A university rehabilitation laboratory needs a powered walking exoskeleton for the hips and knees, used with two forearm crutches. Its users are adults with paraplegia who train indoors, in dry rooms, over ordinary clothes and shoes. They stand up from a chair, walk and sit down again. Their arms are sound and may help through the crutches, which also keep the balance.

A helper fits the machine to each seated user, so it must open easily and adjust with hand tools. Helpers' hands are often close to the joints. If power fails or anyone stops the machine, the hips and knees must hold. The helper must then be able to free them and seat the user. The user must be able to stop it without letting go of a crutch, and be warned before the battery runs down.

The laboratory's own workshop, with ordinary machine tools, will build and repair the machines. This is a premium product: safety comes before cost, but parts must be replaceable singly.

| Target or limit | Value |
|---|---|
| Number a year | 10 |
| User's mass | up to 90 kg |
| Hip to knee | 380 to 430 mm |
| Knee to ankle | 370 to 420 mm |
| Hip breadth, clothed | 330 to 370 mm |
| Hip travel | 15° back to 90° forward |
| Knee travel | 0 to 105° |
| Ankle travel | at least 12° each way |
| Hip and knee speed in walking | 100°/s |
| Battery supply | 48 V |
| Average power | 130 W |
| Running time on a charge | 2.5 h |
| Mass with crutches | 24.2 kg |
| Width without crutches, leads included, at any setting | at most 800 mm |
| Crutch grip above floor | 820 to 980 mm |

## Design

**What the legs ask of a joint**

Three cases size the joints. The first is a leg held out level. A 14.5 kg leg has the same moment about the hip as 6 kg at the sole, so 6 × 9.81 × 0.89 m = 52 N m. With the machine's own leg I estimate 87 N m at the hip and 40 at the knee, and a little over 90 at the hip on the longest leg.

The second is rising from a chair. Half the user's weight, 441 N, about 0.36 m behind the knee is 160 N m a knee, and more on a long thigh. The third is standing on one leg. At the widest hip setting, 883 N × 0.235 m bends the hip frame sideways with 207 N m.

Driving the knees for the full 160 N m means a larger reducer and motor on legs that are already heavy. The brief allows the arms to help, so I take 110 N m as the peak and leave the rest to the crutches.

**A flat joint, four times over**

Width decides the drive. An in-line planetary gearmotor would stand perhaps 150 mm out from each hip. With the hip face 240 mm from the middle, that is 780 mm before any lead is bent. I choose a 90 mm flat motor and a flat strain wave set of size 25, which put the motor's end 75 mm outside the ring.

At 100:1 the motor's 0.53 N m gives 0.53 × 100 × 0.72 = 38 N m rated. The set's repeated peak is 110 N m, and the servo drive is limited to that at 7 A. A 50:1 set would give only 19 N m rated. Unloaded speed is 2,120 / 100 × 6 = 127°/s.

One crossed roller bearing, 50 × 80 × 13, takes thrust and tilt together. The reducer can be driven backward by body weight, so each motor shaft carries a spring-applied brake of 1.2 N m, or 120 N m at the joint before friction. A turned shield with a lip seal keeps the reducer's grease off it.

Hips and knees share every actuator piece, which makes forty sets a year: enough for jigs, too few for castings. Housings, adapters and hubs are turned, with bearing seats and pilots cut in one chucking where they must run true. Their bolt circles follow on the mill.

Two milled blocks on each ring stop the lower link at 100° of hip flexion and 20° of extension, or at 0 and 120° at the knee. A printed cup turns with the link and encloses the blocks and the angle sensor. It leaves about 4 mm round the ring, enough for the sensor's lead but not for a fingertip. Two dangers to helpers' hands remain: the motor's bell turns bare, at about 1,700 rpm in walking, and the thigh and waist shells nearly meet at full flexion. The bell needs a fixed cover and the shells a wider gap; neither is in the model yet.

**Frame and fitting**

A welded tube frame would be light, but welding pulls bearing seats out of true and gives no simple length setting. I use milled plates and bars with tapped holes at 10 mm pitch. The thigh sets from 360 to 450 mm and the shank from 350 to 440. Each bar slides in a milled channel, so the rails take the bending and two M6 screws hold the length. On the longest thigh, 70 mm of bar is still in the channel.

Behind the pelvis runs a 44 × 12.7 mm beam. At its outer screws the moment is 883 × 0.18 = 159 N m. The net section there is about 3,000 mm³, giving 53 MPa. The hip's 110 N m adds about 57 MPa of shear by twisting: √(53² + 3 × 57²) = 112 MPa, against a yield of 276, so 6061 is enough. Brackets and hip plates are 7075. I estimate peaks near 240 MPa of tension and 280 of compression in the hip plate, against a yield of 460, and a frame that gives by nearly 2°. Both are to be tested. There is no sideways hip joint: it would add mass and play where the frame is already most heavily bent.

The waist shells are 2.5 mm polypropylene, so their wings spring open for the user. The thigh shells are 3 mm ABS, open to the inside of the leg and alike front and rear, so one shape serves both legs. Shells formed over a cast of each user would fit better, but the machine is shared. Flat sheet bent hot over a simple form suits twenty shells of each kind a year. The belt and the leg straps close with hook and loop; metal cuffs with foam pads bear on the shins.

**The ankle and the floor**

A driven ankle needs two more actuators, whose bought parts alone weigh 1.24 kg each, at the worst place on the leg. I use springs. Two of 23.6 N/mm, 26.5 mm either side of the pivot, give 2 × 23.6 × 26.5² = 33 N m/rad, or 0.58 N m a degree. The rear one is 3 mm longer and lifts the toe in swing.

User and machine together put 1,120 N on the ball of the foot, 0.141 m ahead of the ankle: 158 N m. The limit pin, 36 mm from the pivot, takes 4.4 kN. The bush takes 4.5 kN on 12 × 6.2 mm, or 60 MPa. The stirrup is 8 mm 42CrMo4, bent soft and then hardened. At 6.35 mm I estimate 800 MPa in it, against a yield of 950, which is too thin a margin for a load at every step. At 8 mm it is 800 × (6.35 / 8)² = 504 MPa. Aluminium of that thickness could not carry this. The tread is 10 mm thick and keeps the stirrup 2 mm off the floor. With its two 1.5 mm washers the stirrup needs a slot of 11.45 mm, so the ankle block is 22 mm thick.

**Power, leads and stopping**

With all four servo drives in the pack, eight motor and feedback leads would have to leave it. I put each drive in a box below its joint, so one 7.5 mm trunk cable a leg carries 48 V, the brakes' supply and CAN. Leads cross the joints in free loops, long enough for full travel and held by clips or rubber grips at the boxes. The boxes are open where leads leave, which suits dry rooms only.

The pack holds a 48 V, 10.5 Ah battery under a folded aluminium case, with the power board, computer and contactor on a bent back plate. A stop button on the pack and a key under each thumb drop the contactor; the drives lose power and the brakes close. A held button under the pack lets the helper open all four brakes with the drives dead; if the battery has cut off, the charger must be plugged in first. So that the user is neither stuck upright nor dropped, the release needs a small battery of its own and relays that short the motors' windings; the sinking speed is to be tested. A sounder and a lamp on each grip warn at 20% charge.

The crutches are aluminium tubes with printed nylon grips and cuffs. A load cell in each tip tells the computer when weight is on it.

Motors, reducers, bearings, brakes, seals, drives, battery, switches and plugs are bought.

**Building and repair**

Actuators are closed on the bench. Beam, brackets and hip plates are bolted together, with dowels between bracket and plate, then take the hip actuators, thighs, knees, shanks and feet. Boxes and cuffs follow. The back plate then bolts on with all it carries, by four M6 screws, and the hood closes over it. Shells and their straps come next; each pad or liner goes on after the screws that it covers. Opening the hood reaches the computer and the fuses, and a box cover comes off with six screws.

**Check against the brief**

- User of 90 kg: the worked stresses stay below yield; fatigue is still to be worked out, first in the hip plate, and the whole load path is to be tested.
- Leg lengths: met, 360 to 450 and 350 to 440 mm.
- Hip breadth: met, about 320 to 380 mm inside the liners.
- Hip travel: met, 20° back and 100° forward. In the last degree the right thigh shell touches the belt.
- Knee travel: met, 120°. Ankle: met, 15° each way.
- Joint speed: 127°/s unloaded, but about 97°/s at the motor's rated 90 W and 0.53 N m; under walking loads and on a low battery, to be worked out from the motor's curve and tested. If it falls short, the motor needs a faster winding.
- Supply: met, 48 V. Average power of 130 W: to be tested.
- Running time: met at 130 W, 3.5 h. Below 10% charge the machine only stands and sits, so with two cells in parallel, 336 Wh, walking would end after 2.3 h. The battery has three, so 10.5 Ah: 0.9 × 48 × 10.5 / 130 = 3.5 h. That leaves something for ageing and for an average above 130 W.
- Mass: missed. I estimate 28.8 kg with crutches, 19% over, and the ankle loads rise by about 4% with it. The changes still to be worked out add perhaps 0.5 kg more. That makes 29.3 kg without the motor covers, or 21% over, and puts 4.5% on the ankle loads. I see no cheap way to save so much: will the laboratory accept it?
- Width: met, about 710 mm over the knee leads at the widest setting.
- Crutch grip: met, 780 to 1,030 mm.
- Ten a year: no piece needs a costly mould. Cost: not costed.
- Fitting: straps open by hand and hex keys set the sizes, but one screw of each thigh lies under a box cover. Fitting a seated user is to be tried.
- Parts replaceable singly: missed in places. Servo drives are soldered to their boards and need sockets; thigh liners, shin pads and insoles are glued over screws and need a fastening that opens, such as hook and loop or removable tape.

Some weak spots remain. The knees give 110 of the 160 N m for rising, and if power fails halfway up, the brakes also need the arms' help. The user could then fall. A 430 mm thigh, 40 mm longer than drawn, asks for 441 × 0.40 m = 176 N m, so each brake must give at least 1.8 N m, plus a share for the machine's own weight, and needs a larger seat in the motor adapter. Reducer and links, sized for 110 N m, are still to be checked at that load with the machine's own weight added. A leg held out level is above the hip's rated torque, and a little above the knee's, so it can only be brief. The toe lift spring sees about 1,180 MPa at the toe-down stop; I treat it as a wearing part and make it removable from above. If it breaks, the toe drops and can trip the user, so a spring of lower stress has to be worked out, with room for it in the ankle block.

Four safety needs are therefore missed: brakes that hold a 90 kg user halfway up (even a 380 mm thigh asks for 441 × 0.35 m = 154 N m, against 120 before friction), a brake release that works with the battery cut off and lets the user down slowly, toe lift springs that last, and joints safe for helpers' hands. Still to be worked out are the brake and its seat, the release's battery and relays with room for them, the spring, the motor covers and the shells' gap. The model that follows has none of these, and all four needs hold up its release.

design.py (build123d, millimetres) builds the pieces and their assembly, and ends with product, the parts list, where each made piece names the folder of its shop programs. Its other words: bodies: what moves as one, the first standing still; joins: how the copies of a body hold; joints: a tree, each at 0 in the pose drawn; stops: copies that meet at the end of a range; couples: gears, screws, belts and cables; springs: their two ends; cables: drawn only; order: each copy with the way it comes from, and how far; show: about six seconds of the product at work; carries: the load of its use; yearly: how many are made in a year; spec: the ratings, loads, sizes and flows of such a product; drives: what moves each axis; tools: tool points with their payload; balances: it walks, flies, swims or balances. Part 1 of 5:

FILE: design.py
"""Powered hip and knee walking exoskeleton with two forearm crutches. Forward is -y, the wearer's left is +x."""
from collections import defaultdict, namedtuple
from math import acos, asin, atan2, cos, degrees, hypot, radians, sin, sqrt, tan

from build123d import *


# Skeleton
ANKLE_Z, SHANK, THIGH = 100, 420, 390
KNEE_Z = ANKLE_Z + SHANK
HIP_Z = KNEE_Z + THIGH
LEAN = 3  # forward, about the ankles
PLATE, PLATE_GAP = 10, 1
HIP_X = 210  # outer face of the hip plate
KNEE_X = HIP_X - 2 * PLATE - PLATE_GAP
ANKLE_X = KNEE_X - PLATE_GAP
HIP_EXTENSION, HIP_FLEXION, KNEE_FLEXION, ANKLE_SWING = 20, 100, 120, 15  # thigh and waist shells would meet at 103
SETTING = 10  # pitch of the holes that set link lengths and waist width
LEAD_IN, FIT, PILOT_FIT = 0.5, 0.04, 0.01  # the pilots that centre the reducer are turned to suit their bores
WEARER_KG, LEG_KG = 90, 6

# Actuator: z runs outward along the axis, from the outer face of the ring that carries it
DRUM_D, ADAPTER_D, MOTOR_D = 104, 106, 90
HOUSING_TOP, ADAPTER_TOP, MOTOR_BOARD, BELL_FROM, MOTOR_TOP = 25, 52, 53, 57, 75
ADAPTER_SEAM, SEAM_EDGE = (ADAPTER_D - 1, 39, 40.3), 0.2  # diameter, from and to; the chamfer of both its edges
LINK_OUT = -PLATE - PLATE_GAP
LINK_IN = LINK_OUT - PLATE
BEARING_BORE, BEARING_D, BEARING_FROM, BEARING_TO = 50, 80, -4, 9  # crossed roller bearing RB5013
SHIM = 0.3  # peeled until each bearing ring is nipped by 0.02
SEAL_BORE, SEAL_D, SEAL_W = 55, 63, 5  # lip seal 55 x 63 x 5
SHOULDER_D, LINK_PILOT, CUP_PILOT, CUP_PILOT_DEEP, DISC_D = 68, 24, 20, 12, 57
MAGNET_Z, MAGNET_SEAT, MAGNET_H = LINK_IN + 1, 6.1, 3  # magnetised across its diameter
CUP_FROM, SPLINE_FROM, SPLINE_TO, SPLINE_D = 11, 21, 28, 85  # flat strain wave set, size 25
DISC_FROM, DISC_TO = BEARING_TO - 4, CUP_FROM + 2.5
ORING_D, ORING_DEEP = 89, 1.2  # rebate for O-ring 85 x 1.5
WAVE_BORE, WAVE_FROM, WAVE_WEB = 24, 21.7, 25.7
INPUT_FROM, INPUT_FLANGE_TO, INPUT_FLANGE_D, INPUT_D, INPUT_SQUARE = 22, 27.7, 38, 20, 16
SHAFT_D, KEY_W, KEYWAY_TO = 10, 3, 6.4  # parallel key DIN 6885 3 x 3
BRAKE_FROM, BRAKE_SEAT, BRAKE_TO, BRAKE_D, BRAKE_FLANGE = 32, 42, 44, 58, 2.5
BRAKE_BORE, BRAKE_FLANGE_D, LINING_D, LINING_FROM, LINING_TO, SQUARE_FROM = 31, 77, 50, 37.5, 40.5, 36
SHIELD_FROM, SHIELD_TO, SHIELD_D, SHIELD_WALL, SHIELD_FLANGE, SHIELD_RIM = 30, BRAKE_SEAT - BRAKE_FLANGE, 62, 1.5, 2, SPLINE_D - 0.15
INPUT_SEAL_D, INPUT_SEAL_W, SEAL_BOSS_D, SEAL_BOSS_TO, SHIELD_CORD = 26, 4, 30, 35, 3  # lip seal 20 x 26 x 4 and O-ring 79 x 3
MOTOR_FACE, MOTOR_PILOT, MOTOR_FLANGE_D = 48, 22, 52
MOTOR_PLUG_X, MOTOR_PLUG_TOP = 58, 66
BRAKE_LEAD_Z, BRAKE_NOTCH = 34.5, 5  # the brake's lead lies in a notch of its body while the shield goes on
RING_SCREW_R, BLOCK_R, BLOCK_H, BLOCK_AT = 46, 36, 12.7, 45
STOP_DOWEL_D, STOP_DOWEL_L, DOWEL_FIT = 8, 10, 0.015  # hollow dowels: 4.6 kN at peak torque, 130 MPa in shear
ENCODER_Z = -PLATE - BLOCK_H
CLIP_Z, CLIP_L, CLIP_EYE, ANKLE_CLIP, LEAD_D = 17, 12, 5, 32, 3
TRUNK_D, MOTOR_LEAD_D, P_CLIP_W, P_CLIP_TAB, P_CLIP_WALL = 7.5, 5.5, 8, 1.5, 1.2
BOARD_T, ENCODER_END, ENCODER_SOCKET, ANGLE_LEAD_R, ANGLE_LEAD_HOLE = 1.6, 42, 34.5, 53.8, 10
GUARD_T, GUARD_GAP, GUARD_FLOOR = 2, 4, ENCODER_Z - BOARD_T - 2.5  # the gap round the ring passes the angle lead but no fingertip (ISO 13857)
GUARD_CHEEK, GUARD_END, GUARD_SCREW_X, GUARD_RIB = 3, 62, 56, (26, 20)

# Links: x runs down the leg from the joint
LINK_W, BAR_W, CHANNEL_PLAY, RAIL_Y, WINDOW_W = 66, 36, 0.2, 24.5, 26
RAIL_H = PLATE + CHANNEL_PLAY
Link = namedtuple("Link", "length end_w rails screws box window")
THIGH_LINK = Link(290, 56, 125, (250, 280), 210, (164, 208))
SHANK_LINK = Link(298, 48, 108, (215, 255), 172, (134, 188))
THIGH_BAR, THIGH_HOLES = 230, range(80, 201, SETTING)  # thigh 360 to 450
SHANK_BAR, SHANK_HOLES = 236, range(95, 226, SETTING)  # shank 350 to 440
GIB_SCREW_X, GIB_SCREW_L = 287, 8  # set screws in the shank link's rails take up the bar's play

# Pelvis
BEAM_Y, BEAM_Z, BEAM_H, BEAM_T, BEAM_L, BEAM_CORNER = 108, 1035, 44, 12.7, 396, 3
BRACKET_BACK, BRACKET_SIDE, BRACKET_H, BRACKET_BACK_T, BRACKET_SIDE_T, BRACKET_ROOT = 90, 76, 54, 9.5, 13, 10
BRACKET_LIP, BEAM_PLAY = 5, 0.1  # two lips grip the beam's milled edges and carry its 146 N m
BEAM_ROWS, BRACKET_HOLES, BRACKET_X, BRACKET_Y, BACK_SCREW_X = (-12, 12), range(20, 81, SETTING), (150, 180), (50, 78), 115  # the width is set from behind, beside the pack
HIP_ROWS, HIP_DOWELS, DOWEL_D, DOWEL_PRESS, DOWEL_PUSH = (-17, 17), (42, 83), 8, -0.03, 0.02  # 2.7 kN on each dowel at the hip's peak torque
HIP_PAD, HIP_BLEND, HIP_ARM, HIP_FRONT, HIP_REAR = 5, 7.94, 93, (-22, -10), (-48, 32)  # above the drum the plate is 15 thick
POST_D, POST_L, POST_Z, POST_FLATS, POST_FLATS_L = 19.05, 32, (1000, 1040), 16, 8
STUD_PLATE_L, STUD_PLATE_W, STUD_PLATE_T, STUD_D, STUD_L = 66, 18, 1.21, 5, 12  # flush studs in a smooth plate under the liner

# Driver box
BOX_L, BOX_W, BOX_H, BOX_WALL, BOX_PLAY, BASE_T = 125, 66, 46, 2, 0.3, 6.35
BASE_L, BASE_W = BOX_L - 2 * (BOX_WALL + BOX_PLAY), BOX_W - 2 * (BOX_WALL + BOX_PLAY)
COVER_SCREWS, COVER_SCREW_Z = (-44, 0, 44), 3.3
NODE_L, NODE_W, SPACER_H, NODE_SOCKET_X, PLUG_L, PLUG_H = 112, 60, 16, (50, 46), 22, 7.4
SIGNAL_L, SIGNAL_H, POWER_PLUGS = 10, 4.3, ("trunk", "motor", "onward")
NODE_SOCKETS = {"trunk": (-1, 21), "motor": (-1, 5.3), "angle": (-1, -22.8), "feedback": (-1, -9.2), "onward": (1, 21), "sole": (1, -9.2)}  # end and y
NODE_PLUGS = {"trunk": "Trunk", "motor": "Power", "angle": "Signal", "feedback": "Feedback", "onward": "Trunk", "sole": "Signal"}
LEAD_POST, LEAD_POST_W = (76, 12.75), 12  # a tongue at each end of the base carries the heavy leads' clips

# Ankle: x runs down from the pivot, z outward from the stirrup's middle
ANKLE_TOP, ANKLE_W, ANKLE_HALF, TONGUE_TOP, TONGUE_W, TONGUE_SCREWS = 50, 74, 11, 93, 26, (47, 69)  # the block is twice ANKLE_HALF thick
TENON_END, TENON_NECK, TENON_DOWELS, POCKET_R = 25, (56, 72), (34, 83), 4.2  # the bar runs on into the block; 158 N m puts 3.2 kN on each dowel, 64 MPa in shear
STIRRUP_T, STIRRUP_W, STIRRUP_R, STIRRUP_TAPER_END, THRUST_T = 8, 40, 20, 52, 1.5  # 504 MPa, and it yields at 950
SLOT_W = 11.45  # 0.45 of end play, where stirrup and thrust washers scatter by 0.3
BUSH_L, BUSH_MOUTH = 7.8, 0.8  # its bore is eased at both ends, so that the thrust washers take the sideways moment
SLOT_TOP, LIMIT_R, LIMIT_D, PIN_D, BUSH_D = 15, 36, 8, 12, 15  # 1,120 N on the ball of the foot: 4.4 kN at the stop, 60 MPa in the bush
PIN_SEAT, PIN_SHOULDER = 1.5 - ANKLE_HALF, ANKLE_HALF + 0.15  # the nut is drawn against the pin's shoulder with 10 N m and leaves the cheeks free; a recess holds the head's flats
PIN_HEAD_D, PIN_HEAD_H, PIN_FLATS, PIN_NUT, PIN_END, PIN_RELIEF = 16, 3, 13, 8, ANKLE_HALF + 13, (6.2, PIN_SHOULDER, PIN_SHOULDER + 2)
SPRING_Y, SPRING_SEAT, SPRING_D, SPRING_WIRE, SPRING_COILS, SPRING_L = 26.5, 16, 13.4, 2.5, 13, 54  # 23.6 N/mm each, 0.58 N m a degree together
SPRING_FREE = {"ankle_spring": 62.5, "toe_lift_spring": 65.5}  # the longer one stands behind, and lifts the square foot's toe with 3.6 N m
SPRING_SCREW, SPRING_SCREW_L, SPRING_BORE_DEEP, PIVOT_BOSS = 16, 12, 92, 13.5

# Foot: x outward from the middle of the sole, y from the ankle
FOOT_X, TREAD_T, SOLE_T, FILM_T, INSOLE_T = 126, 10, 6.35, 0.4, 3
SOLE_TOP = TREAD_T + SOLE_T
SOLE_IN, SOLE_OUT = -48, 60
SOLE = [(-44, 82, 38), (-40, 0, 150), (SOLE_IN, -45, 100), (SOLE_IN, -155, 62), (-20, -192, 42), (28, -192, 45), (SOLE_OUT, -151, 55), (SOLE_OUT, -58, 40), (46, -24, 60), (42, 82, 38)]  # corners and radii
INSTEP_Y, INSTEP_W, INSTEP_T, INSTEP_TOP, INSTEP_SLOPE, INSTEP_TAB, STRIP_T = -92, 76, 2, 90, 24, 20, 1.21
INSTEP_X, INSTEP_HALF, INSTEP_R = (SOLE_IN + SOLE_OUT) / 2, (SOLE_OUT - SOLE_IN + INSTEP_T) / 2 + 2, 46
HEEL, HEEL_Z, HEEL_STRAP_W, HEEL_TAPE_Y = (-1, 36, 44), 37, 25, -80
STIRRUP_BEND_X = ANKLE_X - FOOT_X - STIRRUP_T / 2 - STIRRUP_R  # the plate's edge is cut back to here
STIRRUP_TONGUE = [(27, -STIRRUP_W / 2, 12), (17, -78, 7), (1, -78, 7), (1, STIRRUP_W / 2, 8)]  # it runs forward past the plate's narrow waist
STIRRUP_SCREWS, STIRRUP_GAP = [(9, -70), (9, 12), (28, 12)], 1
SOLE_WINDOWS = [(-19, -145, 30), (28, -147, 34)]  # places and diameters; they lighten the plate where it bends least
HEEL_CELL_Y, SOLE_PLUG_X, SOLE_PLUG_W, SOLE_PLUG_SUNK = 45, 32, 11, 1  # the film's plug hangs in a notch of the plate's outer edge, 1 mm clear of insole and tread

# Shells, cuffs and straps
SHELL_T, WAIST_T, LINER_T, WEBBING_T, WIRE_D = 3, 2.5, 5, 1.5, 4
KNUCKLE_R, RIVET_D, RIVET_CAP, RIVET_GRIP = 6.1, 6, 12, 7.3  # a thigh tab's knuckle bears 930 N, a belt tab's 1,230
RIVET_HOLE = RIVET_D + 0.1
TAPE_T, TAPE_W, TAPE_L = 2, 25, 45  # hook and loop tape, closed
STRAP_BEND, STRAP_BEND_Y, THIGH_TAPE, BELT_TAPE = 50, 24, (137, 205), (-97, -73)  # belt and thigh straps are loop-faced webbing with a hook tab at the tip; its ends in degrees
LOOP_NEAR, LOOP_SPAN, LOOP_LIFT, LOOP_BEND = 18, 15, 4, 4.5
MOUNT_T, MOUNT_L, BAND_T, BAND_ENDS, SHELL_SCREWS = 4.76, 96, 6.35, (8, 88), (-8, 8)
THIGH_R, THIGH_FLAT, THIGH_FLARE, THIGH_WRAP, THIGH_RIVET = 72, 30, 3.5, 118, 80
THIGH_AT = (KNEE_X - RAIL_H - MOUNT_T - BAND_T - THIGH_R, -7, 690)
THIGH_STRAP_W, THIGH_STRAPS = 38, {"upper": (50, 86), "lower": (-20, 82)}  # level, and reach to the inside of the leg
MOUNT_SCREWS, MOUNT_COLUMNS, VENT_AT, VENT_SAG, VENTS = (-22, 22), (-8, 8), 52, 0.3, [(48, 4), (21, 7), (-7, 4)]
WAIST_X, WAIST_Z, WAIST_R, WAIST_CENTRE, WAIST_RIVET, BELT_W, BELT_TIP = HIP_X - PLATE - POST_L, 1010, 190, 57, 42, 50, 12
CUFF_AT, CUFF_H, CUFF_T, CUFF_FLAT, CUFF_R, CUFF_WING = (117, -84, 436), 120, 4.76, 36, 48, 34
CUFF_COLUMNS, CUFF_ROWS = (-9, 9), range(-42, 39, 20)
SHIN_PAD_T, SHIN_PAD_WINGS, CALF_T, CALF_SIDES = 8, (38, 60), 2, (-68, 41)
CALF_BACK, CALF_ENDS, CALF_BENDS, CALF_TAPE = 119, (7, 57), (46, 34), (35, 215)  # the tape's ends in degrees
CALF_PLATE_T, CALF_PLATE_W, CALF_PLATE_H = 3.42, 34, 110  # it clamps the strap to the cuff: 110 MPa at the knee's peak torque
ARM_T, ARM_W, ARM_R, ARM_Z, ARM_SCREWS = 4.76, 40, 10, 424, (-14, 14)

# Pack: x across, y up from the tray, z rearward from the back plate
PACK_Z, PACK_W, PACK_H, PACK_DEEP, PACK_CORNER, PACK_EDGE, PACK_DRAFT = 1000, 280, 420, 105, 80, 40, 4
HOOD_T, ZIP_TO, PAD_T, PAD_FROM = 3, 10, 4, 60
PIPING_D, PIPINGS = 4, {"Side piping": (38, 22), "Edge piping": (66, 0)}  # z, and how far from the middle each half ends
SHEET_T, SHEET_INSET = 0.5, 28  # shuts the back plate's windows against sweat and rain
BACK_T, BACK_R, BACK_INSET = 4.76, 6, 8
BACK_WINDOWS = [(0, 43, 200, 34), (-41, 112, 56, 88), (37, 112, 50, 88), (90, 140, 26, 46), (-6, 174, 144, 22), (0, 344, 62, 72), (-74, 330, 56, 46)]  # none lies under the cells
RIB_W, RIB_H, RIB_FROM, RIB_TO, RIB_SCREWS = 12.7, 19.05, 12, 372, (130, 245, 360)  # they lead the hips' torque up to the shoulder straps
SHOULDER_T, SHOULDER_TOP, SHOULDER_SCREW, WEBBING_SCREW = 5, 1492, (62, 365), (102, 90)
CHEST_Y, CHEST_STRAP_AT, CHEST_STRAP_W = -84, (136, 1364), 20
WEBBING_W, LOCK_AT, LOCK_T, LOCK_BAR, WEBBING_TAIL, SLIDER_AT = 25, (135, 1246), 5, 4.5, 90, (124, 1384)
LOCK_Y = CHEST_Y - (SHOULDER_T + LOCK_T) / 2
CHEST_STRAP_L, CHEST_STRAP_DROOP, CHEST_STRAP_LIFT = {1: 50, -1: 130}, {1: 32, -1: 86}, {1: 0, -1: 3.5}
POWER_AT, POWER_L, POWER_W, FUSE_AT = (-4, 112), 150, 90, (6, 33)
# Each job has a plug of its own kind, so that none fits a wrong socket
POWER_SOCKETS = {"battery": (-18, 33, "Heavy"), "switch": (30, 33, "Switch"), "contacts": (54, 33, "Contactor"), "left leg": (-12, -34, "Eight way"), "right leg": (12, -34, "Eight way"),
                 "left crutch": (-50, -34, "Six way"), "right crutch": (50, -34, "Six way"), "computer": (-50, 33, "Ten way"),
                 "coil": (66, 0, "Four way"), "stop": (65, -20, "Two way"), "resistor": (-66, 0, "Three way"), "charge": (-65, 20, "Charge"),
                 "gauge": (-48, 15, "Gauge"), "release": (-7, 17, "Release")}
SOCKET_SIZES = {"Heavy": (15.6, 8.2), "Switch": (15.6, 8.2), "Contactor": (21, 8.4), "Charge": (10.2, 5.2), "Ten way": (18.7, 7.4), "Eight way": (15.7, 7.4), "Six way": (12.7, 7.4),
                "Four way": (9.7, 7.4), "Three way": (12.7, 4.4), "Two way": (6.7, 7.4), "Gauge": (9.9, 5.8), "Release": (7.4, 5.8)}
LEG_FUSES, SOUNDER_AT, POWER_COVER_T, POWER_COVER_PLAY = [(-30, -32), (30, -32)], (54, 17), 1.6, 0.5
HEAVY_PINS = {"Heavy": (-3.6, 3.6), "Switch": (-3.6, 3.6), "Contactor": (-6.5, 0, 6.5)}  # XT60 and MR60
BATTERY_AT, BATTERY_L, BATTERY_W, BATTERY_H = (0, 246), 205, 75, 70  # 39 cells in ten rows of four take 185 of its length, and its boards the rest
BATTERY_PAD_L, BATTERY_PAD_T, BATTERY_GAP = 104, 3, 2
CASE_L, CASE_W, CASE_H = BATTERY_L + 1, BATTERY_W + 2 * BATTERY_GAP, BATTERY_H + BATTERY_GAP  # inside
CASE_T, CASE_R, CASE_CORNER, CASE_FLANGE, CASE_LEADS, GROMMET_D = 1.21, 1.5, 0.7, 57, (-70, 45), 22
COMPUTER_AT, IMU_AT, CONTACTOR_AT, RESISTOR_AT = (0, 350), (82, 325), (91, 140), (-97, 140)
TRAY = {"left leg": (-72, 30), "right leg": (72, 30), "left crutch": (-104, 30), "right crutch": (104, 30), "switch": (62, 72), "charge": (-62, 72), "release": (0, 72)}  # x and z
STOP_Z, STOP_LUG_W, STOP_LUG_L, STOP_HOLE, HOOD_HOLE = 40, 50, 62, 22.3, 41  # on top of the pack, in a 22 mm panel hole to IEC 60947-5-1

# Crutch: z runs up the tube from the tip
GRIP_Z, GRIP_L, GRIP_D, GRIP_RISE, GRIP_BOLT = 905, 125, 32, 10, 872
GRIP_ROOT = [(0, 28, 54, -6), (18, 29, 44, -3.5), (40, 30, 35, -1)]  # run, width, height and drop: 1 kN on the handle gives 17 MPa, and it breaks at 45
GRIP_BORE, GRIP_LEAD_RUN, GRIP_POCKET, GRIP_SOCKET = 6, 36, (16, 25, 14), (-48, 28)
TUBE_D, TUBE_WALL, TUBE_FROM, TUBE_BEND_Z, TUBE_BEND, TUBE_BEND_R, TUBE_TOP = 22.225, 1.4, 385, 930, 15, 110, 215
LEG_D, LEG_WALL, LEG_FROM, LEG_TO = 19.05, 1.6, 58, 600
HEIGHT_HOLES, HEIGHT_HOLE_D, BUTTON_Z = range(435, 686, 25), 8, 560
COLLAR_D, COLLAR_FROM, COLLAR_TO = 28, 377, 407
LEAD_HOLE_D, LEAD_HOLE_Z, LEAD_EXIT_Z, COIL_R, COIL_PITCH, COIL_TURNS = 4, 205, 775, 10, 13, 8
TIP_D, TIP_H, TIP_FLOOR, SLEEVE_D, SLEEVE_TO = 40, 42, 12, 27, 95
CELL_Z, CELL_H, PLUG_TO, CROSS_PIN_Z, CELL_LEAD_Z, CELL_SLOT = 48, 7, 70, 84, 51, 3.175
TETHER_CLIP_Z, TETHER_BOSS, SPARE_R, SPARE_PITCH, SPARE_TURNS = 864, 23, 5.8, 16, 10  # the cell's lead has 230 mm to spare, coiled in the tube
ARM_CUFF_D, ARM_CUFF_H, ARM_CUFF_T, SOCKET_D, TUBE_PLAY = 84, 42, 3.5, 30, 0.3
ARM_CUFF_GAP, ARM_CUFF_BEAD, CUFF_STEM_D, CUFF_STEM_L = 22, 6.5, 26, 90
SADDLE_Z, SADDLE_H, SADDLE_BACK, CRUTCH_BOARD_L, CRUTCH_BOARD_W = (735, 815), 26, 22, 116, 30
SADDLE_EAR, SADDLE_SCREW, SADDLE_PILOT = TUBE_D / 2 + 1.6, 24, 1.8
GRIP_BOARD_D, GRIP_SCREW_X, TUBE_BOLT_D, WEARER_SHOULDER = 34, 12, 5.2, (190, 1420)
CRUTCHES = {1: ((397, -310), (-5, -8, -4)), -1: ((-514, -334), (-10.5, 14, 3))}  # tip on the floor, and turns about x, y and z


def polar(r, angle, centre=(0, 0)):
    return centre[0] + r * cos(radians(angle)), centre[1] + r * sin(radians(angle))


def bolt_circle(r, count, first=0):
    return [polar(r, first + 360 * k / count) for k in range(count)]


def grid(xs, ys):
    return [(x, y) for x in xs for y in ys]


def corners(x, y, centre=(0, 0)):
    return grid((centre[0] - x, centre[0] + x), (centre[1] - y, centre[1] + y))


# Holes: mouths, the way in, diameter, depth, and what finishes them
Holes = namedtuple("Holes", "at way d depth tap blind ream counterbore countersink seat", defaults=(False, False, False, None, None, False))
PITCH = {3: 0.5, 4: 0.7, 5: 0.8, 6: 1, 8: 1.25, 16: 2}
CLEAR = {3: 3.4, 4: 4.5, 5: 5.5, 6: 6.6}
UP, DOWN = (0, 0, 1), (0, 0, -1)


def level(points, z):
    return [(x, y, z) for x, y in points]


RING_SCREWS, SPLINE_SCREWS, ADAPTER_SCREWS = bolt_circle(RING_SCREW_R, 12), bolt_circle(37.5, 12, 7.5), bolt_circle(49, 8, 22.5)
OUTPUT_SCREWS, CUP_SCREWS, WAVE_SCREWS = bolt_circle(20, 9, 20), bolt_circle(15, 9), bolt_circle(15, 4)
MOTOR_SCREWS, BRAKE_SCREWS = bolt_circle(20, 3), bolt_circle(35, 3, 60)
BLOCK_SCREWS, ENCODER_SCREWS = [polar(RING_SCREW_R, a) for a in (-15, 15)], [polar(RING_SCREW_R - 2, a) for a in (-BLOCK_AT, BLOCK_AT)]
BASE_SCREWS, NODE_SCREWS, DRIVE_SCREWS = corners(53, RAIL_Y), corners(33, 24), [(-24, 19), (24, -19)]
LENGTH_SCREW = (THIGH_LINK.screws[0] - THIGH_LINK.box, 0)  # it comes out through node board and base
LEAD_POSTS = [(end * LEAD_POST[0], LEAD_POST[1]) for end in (-1, 1)]
KEY_HOLES = [*DRIVE_SCREWS, LENGTH_SCREW]
POWER_SCREWS, COMPUTER_SCREWS = corners(POWER_L / 2 - 5, POWER_W / 2 - 5) + [(0, -18), (8, 18)], corners(38, 23)
UNIT_SCREWS, IMU_SCREWS, CASE_SCREWS = [(0, -31), (0, 31)], [(-19, 0), (19, 0)], grid((-50, 0, 50), (-50, 50))
CALF_SCREWS, STUDS = grid(CUFF_COLUMNS, (CUFF_ROWS[0], CUFF_ROWS[-1])), [(z - sum(POST_Z) / 2, 0) for z in POST_Z]
RIBS, BACK_ROWS = (-BACK_SCREW_X, BACK_SCREW_X), [BEAM_Z - PACK_Z + z for z in BEAM_ROWS]
MOUNT_X = HIP_Z - THIGH_AT[2]
RAIL_SCREWS = corners(38, RAIL_Y)
BAND_SCREWS = grid(MOUNT_SCREWS, MOUNT_COLUMNS) + grid(SHELL_SCREWS, [0])
STRIP_X, STRIP_SCREWS = (SOLE_IN + 11, SOLE_OUT - 11), [(0, -24), (0, 24)]
STOPS_AT = {"hip": 180 - (HIP_FLEXION - HIP_EXTENSION) / 2, "knee": 180 + KNEE_FLEXION / 2}  # opposite the middle of the link's swing


def shifted(points, by):
    return [(x + by[0], y + by[1]) for x, y, *_ in points]


def ring_holes(first):
    """Eight screws sink into the ring. Four pass through the stops and their dowels, which fit no other hole."""
    mouths = level(bolt_circle(RING_SCREW_R, 12, first), -PLATE)
    stopped = [mouths[k] for k in (1, 2, -2, -1)]
    return [Holes([p for p in mouths if p not in stopped], UP, CLEAR[4], PLATE, counterbore=(7.5, 4.4)),
            Holes(stopped, UP, CLEAR[4], PLATE), Holes(stopped, UP, STOP_DOWEL_D, STOP_DOWEL_L / 2, seat=True)]


def hip_plate_holes(side):
    return [Holes([(HIP_Z - BEAM_Z + row, side * y, HIP_PAD) for row, y in grid(HIP_ROWS, BRACKET_Y)], DOWN, CLEAR[6], PLATE + HIP_PAD),
            Holes([(HIP_Z - z, 0, HIP_PAD) for z in POST_Z], DOWN, CLEAR[5], PLATE + HIP_PAD),
            Holes([(HIP_Z - BEAM_Z, side * y, HIP_PAD) for y in HIP_DOWELS], DOWN, DOWEL_D + DOWEL_PUSH, PLATE + HIP_PAD, ream=True),
            Holes(level([polar((DRUM_D + ANGLE_LEAD_HOLE) / 2, side * STOPS_AT["hip"])], 0), DOWN, ANGLE_LEAD_HOLE, PLATE),
            *ring_holes(side * STOPS_AT["hip"])]


HEAD_HOLES = Holes(level(OUTPUT_SCREWS, LINK_IN), UP, CLEAR[5], PLATE, counterbore=(10, 5.4))
GUARD_HOLES = [Holes([(GUARD_SCREW_X, s * LINK_W / 2, LINK_IN + PLATE / 2)], (0, -s, 0), 3, 6.5, tap=True, blind=True) for s in (1, -1)]
GIB_HOLES = [Holes([(GIB_SCREW_X, s * (BAR_W / 2 + GIB_SCREW_L), LINK_OUT + PLATE / 2)], (0, -s, 0), 4, GIB_SCREW_L, tap=True) for s in (1, -1)]
HOLES = {
    "housing": [Holes(level(RING_SCREWS, 0), UP, 4, 8, tap=True, blind=True),
                Holes(level(SPLINE_SCREWS, SPLINE_FROM), DOWN, 3, 6.5, tap=True, blind=True),
                Holes(level(ADAPTER_SCREWS, HOUSING_TOP), DOWN, 3, 7.5, tap=True, blind=True)],
    "motor_adapter": [Holes(level(ADAPTER_SCREWS, ADAPTER_TOP), DOWN, CLEAR[3], ADAPTER_TOP - HOUSING_TOP, counterbore=(6, 8)),
                      Holes(level(MOTOR_SCREWS, BRAKE_TO), UP, CLEAR[4], MOTOR_FACE - BRAKE_TO, countersink=9),
                      Holes(level(BRAKE_SCREWS, ADAPTER_TOP), DOWN, 3, ADAPTER_TOP - BRAKE_SEAT, tap=True),
                      Holes([(ADAPTER_D / 2, 0, BRAKE_LEAD_Z)], (-1, 0, 0), LEAD_HOLE_D, 11)],
    "brake_shield": [Holes(level(BRAKE_SCREWS, SHIELD_TO), DOWN, CLEAR[3], SHIELD_FLANGE),
                     Holes([(SHIELD_D / 2, 0, BRAKE_LEAD_Z)], (-1, 0, 0), LEAD_HOLE_D, 2 * SHIELD_WALL)],
    "output_hub": [Holes(level(OUTPUT_SCREWS, LINK_OUT), UP, 5, 9, tap=True, blind=True),
                   Holes(level(CUP_SCREWS, BEARING_TO), DOWN, 5, 8.5, tap=True, blind=True)],
    "clamp_disc": [Holes(level(CUP_SCREWS, CUP_FROM), DOWN, CLEAR[5], CUP_FROM - BEARING_TO)],
    "input_hub": [Holes(level(WAVE_SCREWS, INPUT_FLANGE_TO), DOWN, CLEAR[3], INPUT_FLANGE_TO - WAVE_WEB)],
    "stop_block": [Holes(level(BLOCK_SCREWS, ENCODER_Z), UP, 4.2, BLOCK_H, counterbore=(7.5, 4.4)),
                   Holes(level(BLOCK_SCREWS, -PLATE), DOWN, STOP_DOWEL_D + 2 * DOWEL_FIT, STOP_DOWEL_L / 2 + 0.3, seat=True),
                   Holes([(RING_SCREW_R - 2, 0, ENCODER_Z)], UP, 3, 8, tap=True, blind=True)],
    "left_hip_plate": hip_plate_holes(1),
    "right_hip_plate": hip_plate_holes(-1),
    "thigh_link": [HEAD_HOLES,
                   Holes([(x, 0, LINK_OUT) for x in THIGH_LINK.screws], DOWN, CLEAR[6], PLATE, counterbore=(11, 3.6)),
                   Holes(level(shifted(BASE_SCREWS, (THIGH_LINK.box, 0)), LINK_OUT), DOWN, 4, 8, tap=True, blind=True),
                   Holes(level(shifted(RAIL_SCREWS, (MOUNT_X, 0)), LINK_IN - RAIL_H), UP, 4, 9, tap=True, blind=True), *GUARD_HOLES],
    "shank_link": [HEAD_HOLES,
                   Holes([(x, 0, LINK_IN) for x in SHANK_LINK.screws], UP, CLEAR[6], PLATE, counterbore=(11, 3.6)),
                   Holes(level(shifted(BASE_SCREWS, (SHANK_LINK.box, 0)), LINK_OUT + RAIL_H), DOWN, 4, 8, tap=True, blind=True),
                   Holes([(KNEE_Z - ARM_Z, y, LINK_IN) for y in ARM_SCREWS], UP, 5, PLATE, tap=True), *GUARD_HOLES, *GIB_HOLES],
    **{name: [*ring_holes(side * STOPS_AT["knee"]), Holes([(-x, 0, 0) for x in THIGH_HOLES], DOWN, 6, PLATE, tap=True)] for name, side in (("thigh_bar", 1), ("right_thigh_bar", -1))},
    "shank_bar": [Holes([(-x, 0, 0) for x in (*TONGUE_SCREWS, *SHANK_HOLES)], DOWN, 6, PLATE, tap=True),
                  Holes([(-x, 0, 0) for x in TENON_DOWELS], DOWN, DOWEL_D + DOWEL_PUSH, PLATE, ream=True)],
    "ankle_block": [Holes([(-x, 0, ANKLE_HALF) for x in TONGUE_SCREWS], DOWN, CLEAR[6], ANKLE_HALF),
                    Holes([(-x, 0, ANKLE_HALF) for x in TENON_DOWELS], DOWN, DOWEL_D + DOWEL_PRESS, ANKLE_HALF, ream=True),
                    Holes([(0, 0, ANKLE_HALF)], DOWN, PIN_D, 2 * ANKLE_HALF, ream=True),
                    Holes([(LIMIT_R, 0, ANKLE_HALF)], DOWN, LIMIT_D + DOWEL_PRESS, 2 * ANKLE_HALF, ream=True),
                    Holes([(-ANKLE_TOP, y, 0) for y in (-SPRING_Y, SPRING_Y)], (1, 0, 0), SPRING_SCREW, 20, tap=True)],
    "pelvis_beam": [Holes([(s * x, y, BEAM_T) for s in (1, -1) for x, y in grid(BRACKET_X, BEAM_ROWS)], DOWN, CLEAR[6], BEAM_T),
                    Holes(level(grid(RIBS, BEAM_ROWS), BEAM_T), DOWN, 6, BEAM_T, tap=True)],
    "hip_bracket": [Holes([(x, 0, z) for x, z in grid(BRACKET_HOLES, BEAM_ROWS)], (0, 1, 0), 6, BRACKET_BACK_T + 3, tap=True),
                    Holes([(0, BEAM_Y - y, z) for y, z in grid(BRACKET_Y, HIP_ROWS)], (1, 0, 0), 6, BRACKET_SIDE_T, tap=True),
                    Holes([(0, BEAM_Y - y, 0) for y in HIP_DOWELS], (1, 0, 0), DOWEL_D + DOWEL_PRESS, BRACKET_SIDE_T, ream=True)],
    "waist_post": [Holes([(0, 0, 0)], UP, 5, 11.5, tap=True, blind=True), Holes([(0, 0, POST_L)], DOWN, 5, 10, tap=True, blind=True)],
    "box_base": [Holes(level(BASE_SCREWS, BASE_T), DOWN, CLEAR[4], BASE_T, countersink=9),
                 Holes(level(NODE_SCREWS + DRIVE_SCREWS + LEAD_POSTS, BASE_T), DOWN, 3, BASE_T, tap=True),
                 Holes(level([LENGTH_SCREW], BASE_T), DOWN, 12, BASE_T),
                 *[Holes([(x, s * BASE_W / 2, COVER_SCREW_Z) for x in COVER_SCREWS], (0, -s, 0), 3, 7, tap=True, blind=True) for s in (1, -1)]],
    "shell_mount": [Holes(level(RAIL_SCREWS, 0), UP, CLEAR[4], MOUNT_T, countersink=9),
                    Holes(level(shifted(BAND_SCREWS, (0, THIGH_AT[1])), 0), UP, 4, MOUNT_T, tap=True)],
    "shin_cuff": [Holes([(x, 0, z) for x, z in grid(CUFF_COLUMNS, CUFF_ROWS)], (0, 1, 0), 4, CUFF_T, tap=True)],
    "calf_plate": [Holes(level(CALF_SCREWS, -CALF_PLATE_T), UP, CLEAR[4], CALF_PLATE_T, countersink=9)],
    "stud_plate": [Holes(level(STUDS, STUD_PLATE_T), DOWN, STUD_D, STUD_PLATE_T)],
    "pack_hood": [Holes([(0, PACK_H, STOP_Z)], (0, -1, 0), HOOD_HOLE, 10)],
    "back_rib": [Holes(level(grid([0], BACK_ROWS), RIB_H), DOWN, CLEAR[6], RIB_H), Holes(level(grid([0], RIB_SCREWS), 0), UP, 4, 9, tap=True, blind=True)],
    "back_plate": [Holes(level(grid(RIBS, BACK_ROWS), 0), DOWN, CLEAR[6], BACK_T),
                   Holes(level(grid(RIBS, RIB_SCREWS), -BACK_T), UP, CLEAR[4], BACK_T, countersink=9),
                   Holes(level(shifted(POWER_SCREWS, POWER_AT) + shifted(COMPUTER_SCREWS, COMPUTER_AT) + shifted(IMU_SCREWS, IMU_AT), 0), DOWN, 3, BACK_T, tap=True),
                   Holes(level(shifted(CASE_SCREWS, BATTERY_AT) + shifted(UNIT_SCREWS, CONTACTOR_AT) + shifted(UNIT_SCREWS, RESISTOR_AT)
                               + [(s * x, y) for s in (1, -1) for x, y in (SHOULDER_SCREW, WEBBING_SCREW)], 0), DOWN, 4, BACK_T, tap=True)],
    **{f"{name}_foot_plate": [Holes([(s * x, y, SOLE_TOP) for x, y in STIRRUP_SCREWS], DOWN, CLEAR[5], SOLE_T, countersink=11.2),
                              Holes([(s * x, INSTEP_Y + y, SOLE_TOP) for x in STRIP_X for _, y in STRIP_SCREWS], DOWN, 4, SOLE_T, tap=True)] for name, s in (("left", 1), ("right", -1))},
    **{name: [Holes([(x + FOOT_X - ANKLE_X, TREAD_T - ANKLE_Z, -s * y) for x, y in STIRRUP_SCREWS], (0, -1, 0), 5, STIRRUP_T, tap=True),
              Holes([(STIRRUP_T / 2, 0, 0)], (-1, 0, 0), BUSH_D, STIRRUP_T)] for name, s in (("stirrup", 1), ("right_stirrup", -1))},
}


# Features that many pieces share; each works on the piece being built
def drill(table):
    for h in table:
        with Locations(*[Plane(mouth, z_dir=-Vector(h.way)).location for mouth in h.at]):
            sink(h.d, h.depth)
            if h.blind:
                sink(h.d - PITCH[h.d], h.depth + 3 * PITCH[h.d])
            if h.counterbore:
                sink(*h.counterbore)
            if h.countersink:
                Cone(0, h.countersink / 2, h.countersink / 2, align=HANGING, mode=Mode.SUBTRACT)


STANDING, HANGING = (Align.CENTER, Align.CENTER, Align.MIN), (Align.CENTER, Align.CENTER, Align.MAX)


def sink(d, depth):
    Cylinder(d / 2, depth, align=HANGING, mode=Mode.SUBTRACT)


def disc(d, z0, z1, mode=Mode.ADD, at=((0, 0),)):
    with Locations(*level(at, z0)):
        Cylinder(d / 2, z1 - z0, align=STANDING, mode=mode)


def block(length, width, z0, z1, mode=Mode.ADD, at=((0, 0),)):
    with Locations(*level(at, z0)):
        Box(length, width, z1 - z0, align=STANDING, mode=mode)


def chamfered(profile):
    """(diameter, z) corners of a turned section; a third number chamfers that corner."""
    points = []
    for before, (d, z, *edge), after in zip(profile[-1:] + profile[:-1], profile, profile[1:] + profile[:1]):
        for other in (before, after) if edge else ():
            share = edge[0] / hypot((other[0] - d) / 2, other[1] - z)
            points.append((d + (other[0] - d) * share, z + (other[1] - z) * share))
        points += [] if edge else [(d, z)]
    return points


def turn(profile, mode=Mode.ADD):
    with BuildSketch(Plane.XZ, mode=Mode.PRIVATE) as half:
        with BuildLine():
            Polyline([(d / 2, z) for d, z in chamfered(profile)], close=True)
        make_face()
    revolve(half.sketch, Axis.Z, mode=mode)


def rounded_outline(points):
    """A face through (x, y, corner radius)."""
    with BuildSketch(mode=Mode.PRIVATE) as outline:
        Polygon(*[p[:2] for p in points], align=None)
        for x, y, r in points:
            if r:
                fillet(outline.vertices().sort_by_distance((x, y, 0))[0], r)
    return outline.sketch


def slab(outline, z0, z1, mode=Mode.ADD):
    extrude(Pos(0, 0, z0) * outline, z1 - z0, dir=UP, mode=mode)


Zone = namedtuple("Zone", "formed flat start length angle radius wedge")


class Wrap:
    """A sheet bent round upright forms like a belt round wheels, and its flat blank.

    forms: (x, y, r) of the sheet's middle; r > 0 turns left, r = 0 is a free end. ends: where it begins and ends on a first or last form, in degrees.
    Rolls and flats are zones, counted from 0, and a place along the sheet is a zone's number plus a fraction.
    rows: (place, lower edge, upper edge). tips: corner radii at both ends. holes: (place, height, diameter).
    wedges: {flat zone: degrees by which it widens upward}, which makes the rest of the sheet lean."""

    def __init__(self, t, forms, rows, ends=(None, None), tips=(0, 0), holes=(), wedges=None):
        self.t, self.rows, self.tips, self.holes, self.zones, self.length = t, rows, tips, holes, [], 0
        runs = [(degrees(atan2(b[1] - a[1], b[0] - a[0])), hypot(b[0] - a[0], b[1] - a[1]), b[2] - a[2]) for a, b in zip(forms, forms[1:])]
        first, last = [None if end is None else end + (90 if form[2] > 0 else -90) for end, form in zip(ends, (forms[0], forms[-1]))]
        headings = [first, *[way - degrees(asin(step / far)) for way, far, step in runs], last]
        heading = headings[first is None]
        formed = Plane((*polar(forms[0][2], heading - 90, forms[0]), 0), (*polar(1, heading), 0), (*polar(1, heading - 90), 0)).location
        flat = Location()
        for k, (_, _, r) in enumerate(forms):
            angle = (headings[k + 1] - headings[k]) % (360 if r > 0 else -360) if r else 0
            for length, bend in [(radians(angle) * r, angle)] * bool(r) + [(sqrt(far ** 2 - step ** 2), 0) for _, far, step in runs[k:k + 1]]:
                zone = Zone(formed, flat, self.length, length, bend, r, (wedges or {}).get(len(self.zones), 0))
                self.zones.append(zone)
                formed, flat, self.length = formed * self.across(zone, 1, True), flat * self.across(zone, 1, False), self.length + length

    @staticmethod
    def across(zone, share, formed):
        if zone.angle and formed:
            return Pos(0, 0, -zone.radius) * Rot(0, zone.angle * share, 0) * Pos(0, 0, zone.radius)
        return Pos(zone.length * share / 2, 0) * Rot(0, 0, -zone.wedge * share) * Pos(zone.length * share / 2, 0)

    def split(self, place):
        k = min(int(place), len(self.zones) - 1)
        return self.zones[k], place - k

    def place(self, run):
        """The place that lies so many mm from the start, or from the end if negative."""
        run %= self.length + 1e-9
        return max(k + (run - z.start) / z.length for k, z in enumerate(self.zones) if z.start <= run <= z.start + z.length + 1e-6)

    def point(self, place, height, out=0, formed=True):
        zone, share = self.split(place)
        a, b, c = [((zone.formed if formed else zone.flat) * self.across(zone, s, formed) * Pos(0, height, out)).position for s in (0, 1, share)]
        return a + (b - a) * share if zone.wedge else c

    def edges(self, place):
        rows = self.rows
        k = max(min(sum(r[0] <= place for r in rows) - 1, len(rows) - 2), 0)

        def slope(j, i):
            rates = [(b[i] - a[i]) / (self.run(b[0]) - self.run(a[0])) for a, b in zip(rows[max(j - 1, 0):j + 1], rows[max(j - 1, 0) + 1:j + 2])]
            return 2 * rates[0] * rates[-1] / (rates[0] + rates[-1]) if rates[0] * rates[-1] > 0 else 0

        span = self.run(rows[k + 1][0]) - self.run(rows[k][0])
        u = min(max((self.run(place) - self.run(rows[k][0])) / span, 0), 1)
        low, high = [rows[k][i] + (rows[k + 1][i] - rows[k][i]) * u * u * (3 - 2 * u) + span * u * (1 - u) * (slope(k, i) * (1 - u) - slope(k + 1, i) * u) for i in (1, 2)]
        inset = sum(r - sqrt(max(r * r - (r - d) ** 2, 0)) for r, d in zip(self.tips, (self.run(place), self.length - self.run(place))) if d < r)
        return low + inset, high - inset

    def run(self, place):
        zone, share = self.split(place)
        return zone.start + zone.length * share

    def stretches(self):
        """Lists of places, one for each stretch that is smooth in itself."""
        first, last = self.tips
        marks = sorted({0, first, self.length - last, self.length, *[z.start for z in self.zones]})
        for a, b in zip(marks, marks[1:]):
            zone = self.split(self.place((a + b) / 2))[0]
            plain = len({tuple(round(e, 3) for e in self.edges(self.place(s))) for s in (a, (a + b) / 2, b)}) == 1
            count = 1 if plain and not zone.angle else max(8, round(abs(zone.angle) * (b - a) / zone.length / 8), 0 if zone.angle else round((b - a) / 6))
            shares = [k / count for k in range(count + 1)]
            if a == 0 and first:
                shares = [1 - cos(radians(90 * s)) for s in shares]
            elif b == self.length and last:
                shares = [sin(radians(90 * s)) for s in shares]
            yield [self.place(a + (b - a) * s) for s in shares]

    def build(self):
        def section(place):
            low, high = self.edges(place)
            return Wire.make_polygon([self.point(place, v, w * self.t / 2) for v, w in ((low, -1), (high, -1), (high, 1), (low, 1))])

        add([Solid.make_loft([section(p) for p in places]) for places in self.stretches()], clean=False)
        for place, height, d in self.holes:
            a, b = [self.point(place, height, w * (self.t / 2 + 0.5)) for w in (1, -1)]
            drill([Holes([a], b - a, d, self.t + 1)])


def band(width, middle=0):
    return [(0, middle - width / 2, middle + width / 2), (1, middle - width / 2, middle + width / 2)]


# Shells, liners and straps. Such shells are formed over a cast of the body; these are bent one way only
def thigh_wrap(t, radius, wrap, rows, tip, holes, screws=()):
    """Open to the inside of the leg and alike front and rear, so that it serves both legs. Rows and holes go by degrees from the outer side."""
    front = [(1 - a / wrap, *rest) for a, *rest in rows]
    return Wrap(t, [(0, s * THIGH_FLAT / 2, radius - t / 2) for s in (-1, 1)], front + [(3 - p, *rest) for p, *rest in front[::-1]], (-wrap, wrap), (tip, tip),
                [(1.5 + s * (0.5 + a / wrap), v, d) for a, v, d in holes for s in (-1, 1)]
                + [(1.5 + y / (THIGH_FLAT + 2 * v * sin(radians(THIGH_FLARE))), v + 1, 13) for v, y in screws], {1: 2 * THIGH_FLARE})


def on_mount(x, screws):
    """Where the mount's upright screws meet the leaning shell or band."""
    return [tuple(Vector(x, y, z).rotate(Axis.X, -THIGH_FLARE)) for z, y in screws]


def band_place(side, angle):
    return 1.5 + side * (0.5 + angle / BAND_ENDS[1])


def thigh_band_wrap(side):
    """Runs from the link round the back of the shell, and carries the wearer in rising: 590 N, and it yields at 1,200"""
    rows = [(1.5 - 1.5 * side, -32, 42), *[(band_place(side, a), low, high) for a, low, high in ((0, -32, 42), (45, -14, 38), (BAND_ENDS[1], 1, 29))]]
    first, last = BAND_ENDS[::side]
    return Wrap(BAND_T, [(0, s * THIGH_FLAT / 2, THIGH_R + BAND_T / 2) for s in (-1, 1)], rows[::side], (-first, last), (8, 8), wedges={1: 2 * THIGH_FLARE})


def waist_wrap(side, t, inset, start, end, rows, tip, rivets):
    """The wings spring open to let the wearer in: 24 N and 1.3% of strain in polypropylene."""
    forms = [(0, WAIST_CENTRE, WAIST_R), (WAIST_X - 80, -10, 80), (WAIST_X - 70, 10, 70), (0, -199, 300)]
    ends = [90 - side * (180 - a) for a in (start, end)]
    bare = Wrap(t, [(side * x, y, side * (r - inset - t / 2)) for x, y, r in forms], rows, ends, (tip, tip))
    if rivets:
        bare.holes = [(3.5, z - WAIST_Z, CLEAR[5]) for z in POST_Z] + [((WAIST_RIVET - start) / abs(bare.zones[0].angle), 0, RIVET_HOLE)]
    return bare


def loop_bars(radius):
    """Degrees round a shell from a tab's rivet to the two bars of its loop."""
    near = degrees(LOOP_NEAR / radius)
    return near, near + 2 * degrees(asin(LOOP_SPAN / 2 / (radius + LOOP_LIFT)))


def thigh_strap_bends(reach, radius):
    return [(STRAP_BEND - reach, s * STRAP_BEND_Y, radius) for s in (1, -1)]

def thigh_strap_wrap(height, reach):
    """Its short end is sewn down round one loop. The long one is drawn through the other and back round the inside of the leg, where the tape holds it."""
    centre = (0, -THIGH_FLAT / 2)
    bar = polar(THIGH_R + LOOP_LIFT, -THIGH_RIVET - loop_bars(THIGH_R)[1], centre)
    front = [(*bar, (WIRE_D + WEBBING_T) / 2), (*centre, -THIGH_R - WEBBING_T / 2), thigh_strap_bends(reach, -STRAP_BEND)[1]]
    closed, sewn = [thigh_strap_bends(reach, STRAP_BEND + WEBBING_T + gap) for gap in (TAPE_T, 0.2)]
    return Wrap(WEBBING_T, closed + front + [(x, -y, r) for x, y, r in front[::-1]] + sewn[:1], band(THIGH_STRAP_W, height), (THIGH_TAPE[0], THIGH_TAPE[0] - 1), (6, 0),
                wedges={1: 2 * THIGH_FLARE, 9: 2 * THIGH_FLARE})


def thigh_tape_wrap(height, reach):
    """The hooks grip anywhere on the strap: 107 x 38 hold 280 N until it is let out by 75"""
    return Wrap(TAPE_T, thigh_strap_bends(reach, STRAP_BEND + (WEBBING_T + TAPE_T) / 2), band(THIGH_STRAP_W, height), THIGH_TAPE, (6, 0), wedges={1: 2 * THIGH_FLARE})


def belt_wrap():
    """Its short end is sewn down round the left loop; the long one is drawn through the right loop and closed on the tape."""
    centre, lying = (0, WAIST_CENTRE), WAIST_R + WEBBING_T / 2
    bars = [(*polar(WAIST_R + LOOP_LIFT, -90 + s * (WAIST_RIVET - loop_bars(WAIST_R)[1]), centre), (WIRE_D + WEBBING_T) / 2) for s in (1, -1)]
    sewn, closed = [(*centre, lying + WEBBING_T + gap) for gap in (0.2, TAPE_T)]
    return Wrap(WEBBING_T, [sewn, bars[0], (*centre, -lying), bars[1], closed], band(BELT_W), (BELT_TAPE[1] + 1, BELT_TAPE[1]), (0, BELT_TIP))


def belt_tape_wrap():
    """The hooks grip anywhere on the belt: 80 x 50 hold 270 N until it is let out by 85, and the widest waist takes 60"""
    return Wrap(TAPE_T, [(0, WAIST_CENTRE, WAIST_R + WEBBING_T + TAPE_T / 2)], band(BELT_W), BELT_TAPE, (0, BELT_TIP))


def instep_wrap(side, flap):
    """One half of an arch over the shoe that falls toward the toe; x across the foot, y up, z forward.

    Its root turns in under the foot plate on that side, and its free end runs on over the crown, where the flap closes on the strap."""
    under, tuck, lift, edge = TREAD_T - INSTEP_T / 2, 3, (INSTEP_T + TAPE_T) * flap, INSTEP_W / 2
    forms = [(INSTEP_HALF - tuck - INSTEP_TAB, under, 0), (INSTEP_HALF + lift - tuck, under + tuck, tuck), *[(s * (INSTEP_HALF - INSTEP_R), INSTEP_TOP - INSTEP_R, INSTEP_R + lift) for s in (1, -1)]]
    rows = [(0, -edge, edge), (2, -edge, edge), *([(3, -50, 38), (4.3, -84, 22), (6, -84, 20)] if flap else [(3, -52, 36), (4.5, -88, 24), (6, -66, 26)])]
    return Wrap(INSTEP_T, [(side * x, y, side * r) for x, y, r in forms], rows, (None, 90 + side * (46 if flap else 55)), (0, 38 if flap else 15), wedges={2: -INSTEP_SLOPE},
                holes=[(9 / (INSTEP_TAB + lift), v, CLEAR[4]) for _, v in STRIP_SCREWS])


def heel_wrap():
    """Sewn inside the flap, drawn round the heel and closed on the instep strap"""
    outer, inner = INSTEP_X + INSTEP_HALF + TAPE_T + (INSTEP_T - WEBBING_T) / 2, INSTEP_X - INSTEP_HALF - TAPE_T - (INSTEP_T + WEBBING_T) / 2
    end, bend = HEEL_TAPE_Y - 30, 30
    return Wrap(WEBBING_T, [(outer, end, 0), (outer - bend, -72, bend), HEEL, (inner + bend, -46, bend), (inner, end, 0)], band(HEEL_STRAP_W), tips=(0, 6))


def calf_bends(inset):
    """Behind the calf on its outer and inner side, and in the cuff's inner wing."""
    (inner, outer), (inner_r, outer_r), layer = CALF_SIDES, CALF_BENDS, CALF_T + TAPE_T
    bends = [(outer - outer_r, CALF_BACK - layer - outer_r, outer_r + layer), (inner + inner_r, CALF_BACK - inner_r, inner_r), (-CUFF_FLAT / 2, CUFF_R, CUFF_R - CUFF_T - CALF_T / 2)]
    return [(x, y, r - inset) for x, y, r in bends]


def calf_wrap(side):
    """Clamped to the cuff under the shin pad, it narrows behind the calf, where its ends close on each other."""
    corner, wide = CALF_SIDES[1] - CUFF_FLAT / 2, CUFF_H / 2 - 3
    forms = [*calf_bends(0), (CUFF_FLAT / 2, CUFF_T + CALF_T / 2 + corner, corner), *calf_bends(CALF_T + TAPE_T)]
    rows = [(0, *CALF_ENDS), (2.05, *CALF_ENDS), (3, -wide, wide), (6.6, -wide, wide), (8.7, *CALF_ENDS), (13, *CALF_ENDS)]
    return Wrap(CALF_T, [(side * x, y, side * r) for x, y, r in forms], rows, [90 + side * (a - 90) for a in CALF_TAPE], (6, 6), [(5.5 + x / CUFF_FLAT, z, CLEAR[4]) for x, z in CALF_SCREWS])


def calf_tape_wrap():
    """185 x 50 hold 640 N, and 380 N on a calf of 410; the knee's rated torque pulls with 226"""
    return Wrap(TAPE_T, calf_bends((CALF_T + TAPE_T) / 2), band(CALF_ENDS[1] - CALF_ENDS[0]), CALF_TAPE, (6, 6))


def shin_pad_wrap():
    """Covers the clamp plate and its screws, and follows the strap to both sides."""
    face, radii = CUFF_T + CALF_T + CALF_PLATE_T, (CUFF_R - CUFF_T - CALF_T, CALF_SIDES[1] - (CUFF_FLAT + CALF_T) / 2)
    return Wrap(SHIN_PAD_T, [(s * CUFF_FLAT / 2, face + r, r - SHIN_PAD_T / 2) for s, r in zip((-1, 1), radii)], band(CUFF_H), (-90 - SHIN_PAD_WINGS[0], -90 + SHIN_PAD_WINGS[1]), (6, 6))


def cuff_wrap():
    return Wrap(CUFF_T, [(s * CUFF_FLAT / 2, CUFF_R, CUFF_R - CUFF_T / 2) for s in (-1, 1)], band(CUFF_H), (-90 - CUFF_WING, -90 + CUFF_WING), (6, 6))


def arm_wrap():
    """From the cuff's face round to the inner face of the shank link."""
    x, bend = KNEE_X + LINK_IN - CUFF_AT[0] - ARM_T / 2, ARM_R + ARM_T / 2
    first, last = -CUFF_FLAT / 2, 24
    arm = Wrap(ARM_T, [(first, -ARM_T / 2, 0), (x - bend, ARM_R, bend), (x, last - CUFF_AT[1], 0)], band(ARM_W), tips=(3, 3))
    arm.holes = [(arm.place(c - first), v, CLEAR[4]) for c, v in grid(CUFF_COLUMNS, (-10, 10))] + [(arm.place(y - last), 0, CLEAR[5]) for y in ARM_SCREWS]
    return arm


def sided(rows, side):
    return [(p, *sorted((side * a, side * b))) for p, a, b in rows]


PAD_Y = BEAM_Y + BEAM_T - SHEET_T - PAD_T


def shoulder_wrap(side):
    """x rearward, y up, z across the wearer."""
    y, top = PAD_Y - SHOULDER_T / 2, SHOULDER_TOP - SHOULDER_T / 2
    forms = [(y, PACK_Z + SHOULDER_SCREW[1] - 20, 0), (y - 88, top - 88, 88), (CHEST_Y + 96, top - 96, 96), (CHEST_Y, 1262, 0)]
    strap = Wrap(SHOULDER_T, forms, sided([(0, 30, 94), (1, 33, 97), (3, 72, 142), (3.7, 78, 146), (4.4, 100, 154), (5, 118, 152)], side), tips=(6, 14))
    strap.holes = [(strap.place(20), side * SHOULDER_SCREW[0], CLEAR[4])]
    return strap


def webbing_wrap(side):
    """From its free tail up round the ladder lock's bar, and under the arm to the back plate."""
    y, back, tuck = LOCK_Y + (LOCK_T + WEBBING_T) / 2, PAD_Y - WEBBING_T / 2, 1.6 * WEBBING_T
    (lock_x, bar), x, z = LOCK_AT, WEBBING_SCREW[0], PACK_Z + WEBBING_SCREW[1]
    forms = [(y, bar - WEBBING_TAIL, 0), (y - tuck, bar - 9, tuck), (LOCK_Y, bar, -(LOCK_BAR + WEBBING_T) / 2), (LOCK_Y + 82, bar - 12, 70), (back - 12, z + 14, -12), (back, z - 18, 0)]
    middles = [(0, lock_x), (5, lock_x), (6, 154), (6.35, 158), (7, x), (9, x)]
    strap = Wrap(WEBBING_T, forms, sided([(p, m - WEBBING_W / 2, m + WEBBING_W / 2) for p, m in middles], side))
    strap.holes = [(strap.place(-18), side * x, CLEAR[4])]
    return strap


THIGH_VENTS = [(VENT_AT, v, d) for v, d in VENTS[::2]]  # the middle one is drilled, and takes the band's screw behind
WAIST_ROWS = [(0, -28, 36), (0.9, -40, 50), (3, -70, 62), (4, -72, 70), (7, -60, 100)]
WRAPS = {
    "thigh_shell": thigh_wrap(SHELL_T, THIGH_R, THIGH_WRAP, [(THIGH_WRAP, -56, 86), (65, -78, 88), (0, -68, 80)], 20, THIGH_VENTS + [(THIGH_RIVET, v, RIVET_HOLE) for v, _ in THIGH_STRAPS.values()],
                              grid(MOUNT_SCREWS, MOUNT_COLUMNS)),
    "thigh_liner": thigh_wrap(LINER_T, THIGH_R - SHELL_T, THIGH_WRAP + 18, [(THIGH_WRAP + 18, -70, 98), (65, -99, 99), (0, -80, 92)], 30, THIGH_VENTS),
    **{f"{name}_thigh_strap": thigh_strap_wrap(*sizes) for name, sizes in THIGH_STRAPS.items()},
    **{f"{name}_thigh_tape": thigh_tape_wrap(*sizes) for name, sizes in THIGH_STRAPS.items()},
    "calf_tape": calf_tape_wrap(),
    "belt": belt_wrap(),
    "belt_tape": belt_tape_wrap(),
    "instep_strap": instep_wrap(-1, False),
    "instep_flap": instep_wrap(1, True),
    "right_instep_strap": instep_wrap(1, False),
    "right_instep_flap": instep_wrap(-1, True),
    "heel_strap": heel_wrap(),
    "instep_tape": Wrap(TAPE_T, [(s * (INSTEP_HALF - INSTEP_R), -INSTEP_R, INSTEP_R + (INSTEP_T + TAPE_T) / 2) for s in (1, -1)], band(75, -32), (62, 118)),
    "shin_cuff": cuff_wrap(),
    "shin_pad": shin_pad_wrap(),
    "cuff_arm": arm_wrap(),
}
HOLES["thigh_shell"] = [Holes(on_mount(THIGH_R - SHELL_T, grid(SHELL_SCREWS, [0])), (1, 0, 0), CLEAR[4], SHELL_T, countersink=9)]  # all heads lie flush under the liner
SIDES = {1: "left", -1: "right"}
for side, name in SIDES.items():
    WRAPS[f"{name}_waist_shell"] = waist_wrap(side, WAIST_T, 0, 21, 174, WAIST_ROWS, 26, True)
    WRAPS[f"{name}_waist_liner"] = waist_wrap(side, LINER_T, WAIST_T, 16, 177, [(p, a - 16, b + 16) for p, a, b in WAIST_ROWS], 38, False)
    WRAPS[f"{name}_shoulder_strap"] = shoulder_wrap(side)
    WRAPS[f"{name}_pack_webbing"] = webbing_wrap(side)
    WRAPS[f"{name}_calf_strap"] = calf_wrap(side)
    WRAPS[f"{name}_thigh_band"] = thigh_band_wrap(side)
    mouth, end = [WRAPS[f"{name}_thigh_band"].point(band_place(side, VENT_AT), VENTS[1][0], s * (BAND_T / 2 + 0.1)) for s in (1, -1)]
    HOLES[f"{name}_thigh_band"] = [Holes([tuple(mouth)], tuple((end - mouth).normalized()), 5, BAND_T + 0.2, tap=True),
                                   Holes(on_mount(THIGH_R + BAND_T, BAND_SCREWS), (-1, 0, 0), CLEAR[4], BAND_T)]
    mouth, end = [WRAPS["thigh_shell"].point(1.5 + side * (0.5 + VENT_AT / THIGH_WRAP), VENTS[1][0], s * (SHELL_T / 2 + VENT_SAG)) for s in (-1, 1)]
    HOLES["thigh_shell"].append(Holes([tuple(mouth)], tuple((end - mouth).normalized()), VENTS[1][1], SHELL_T + 2 * VENT_SAG, countersink=11.2 + 2 * VENT_SAG))
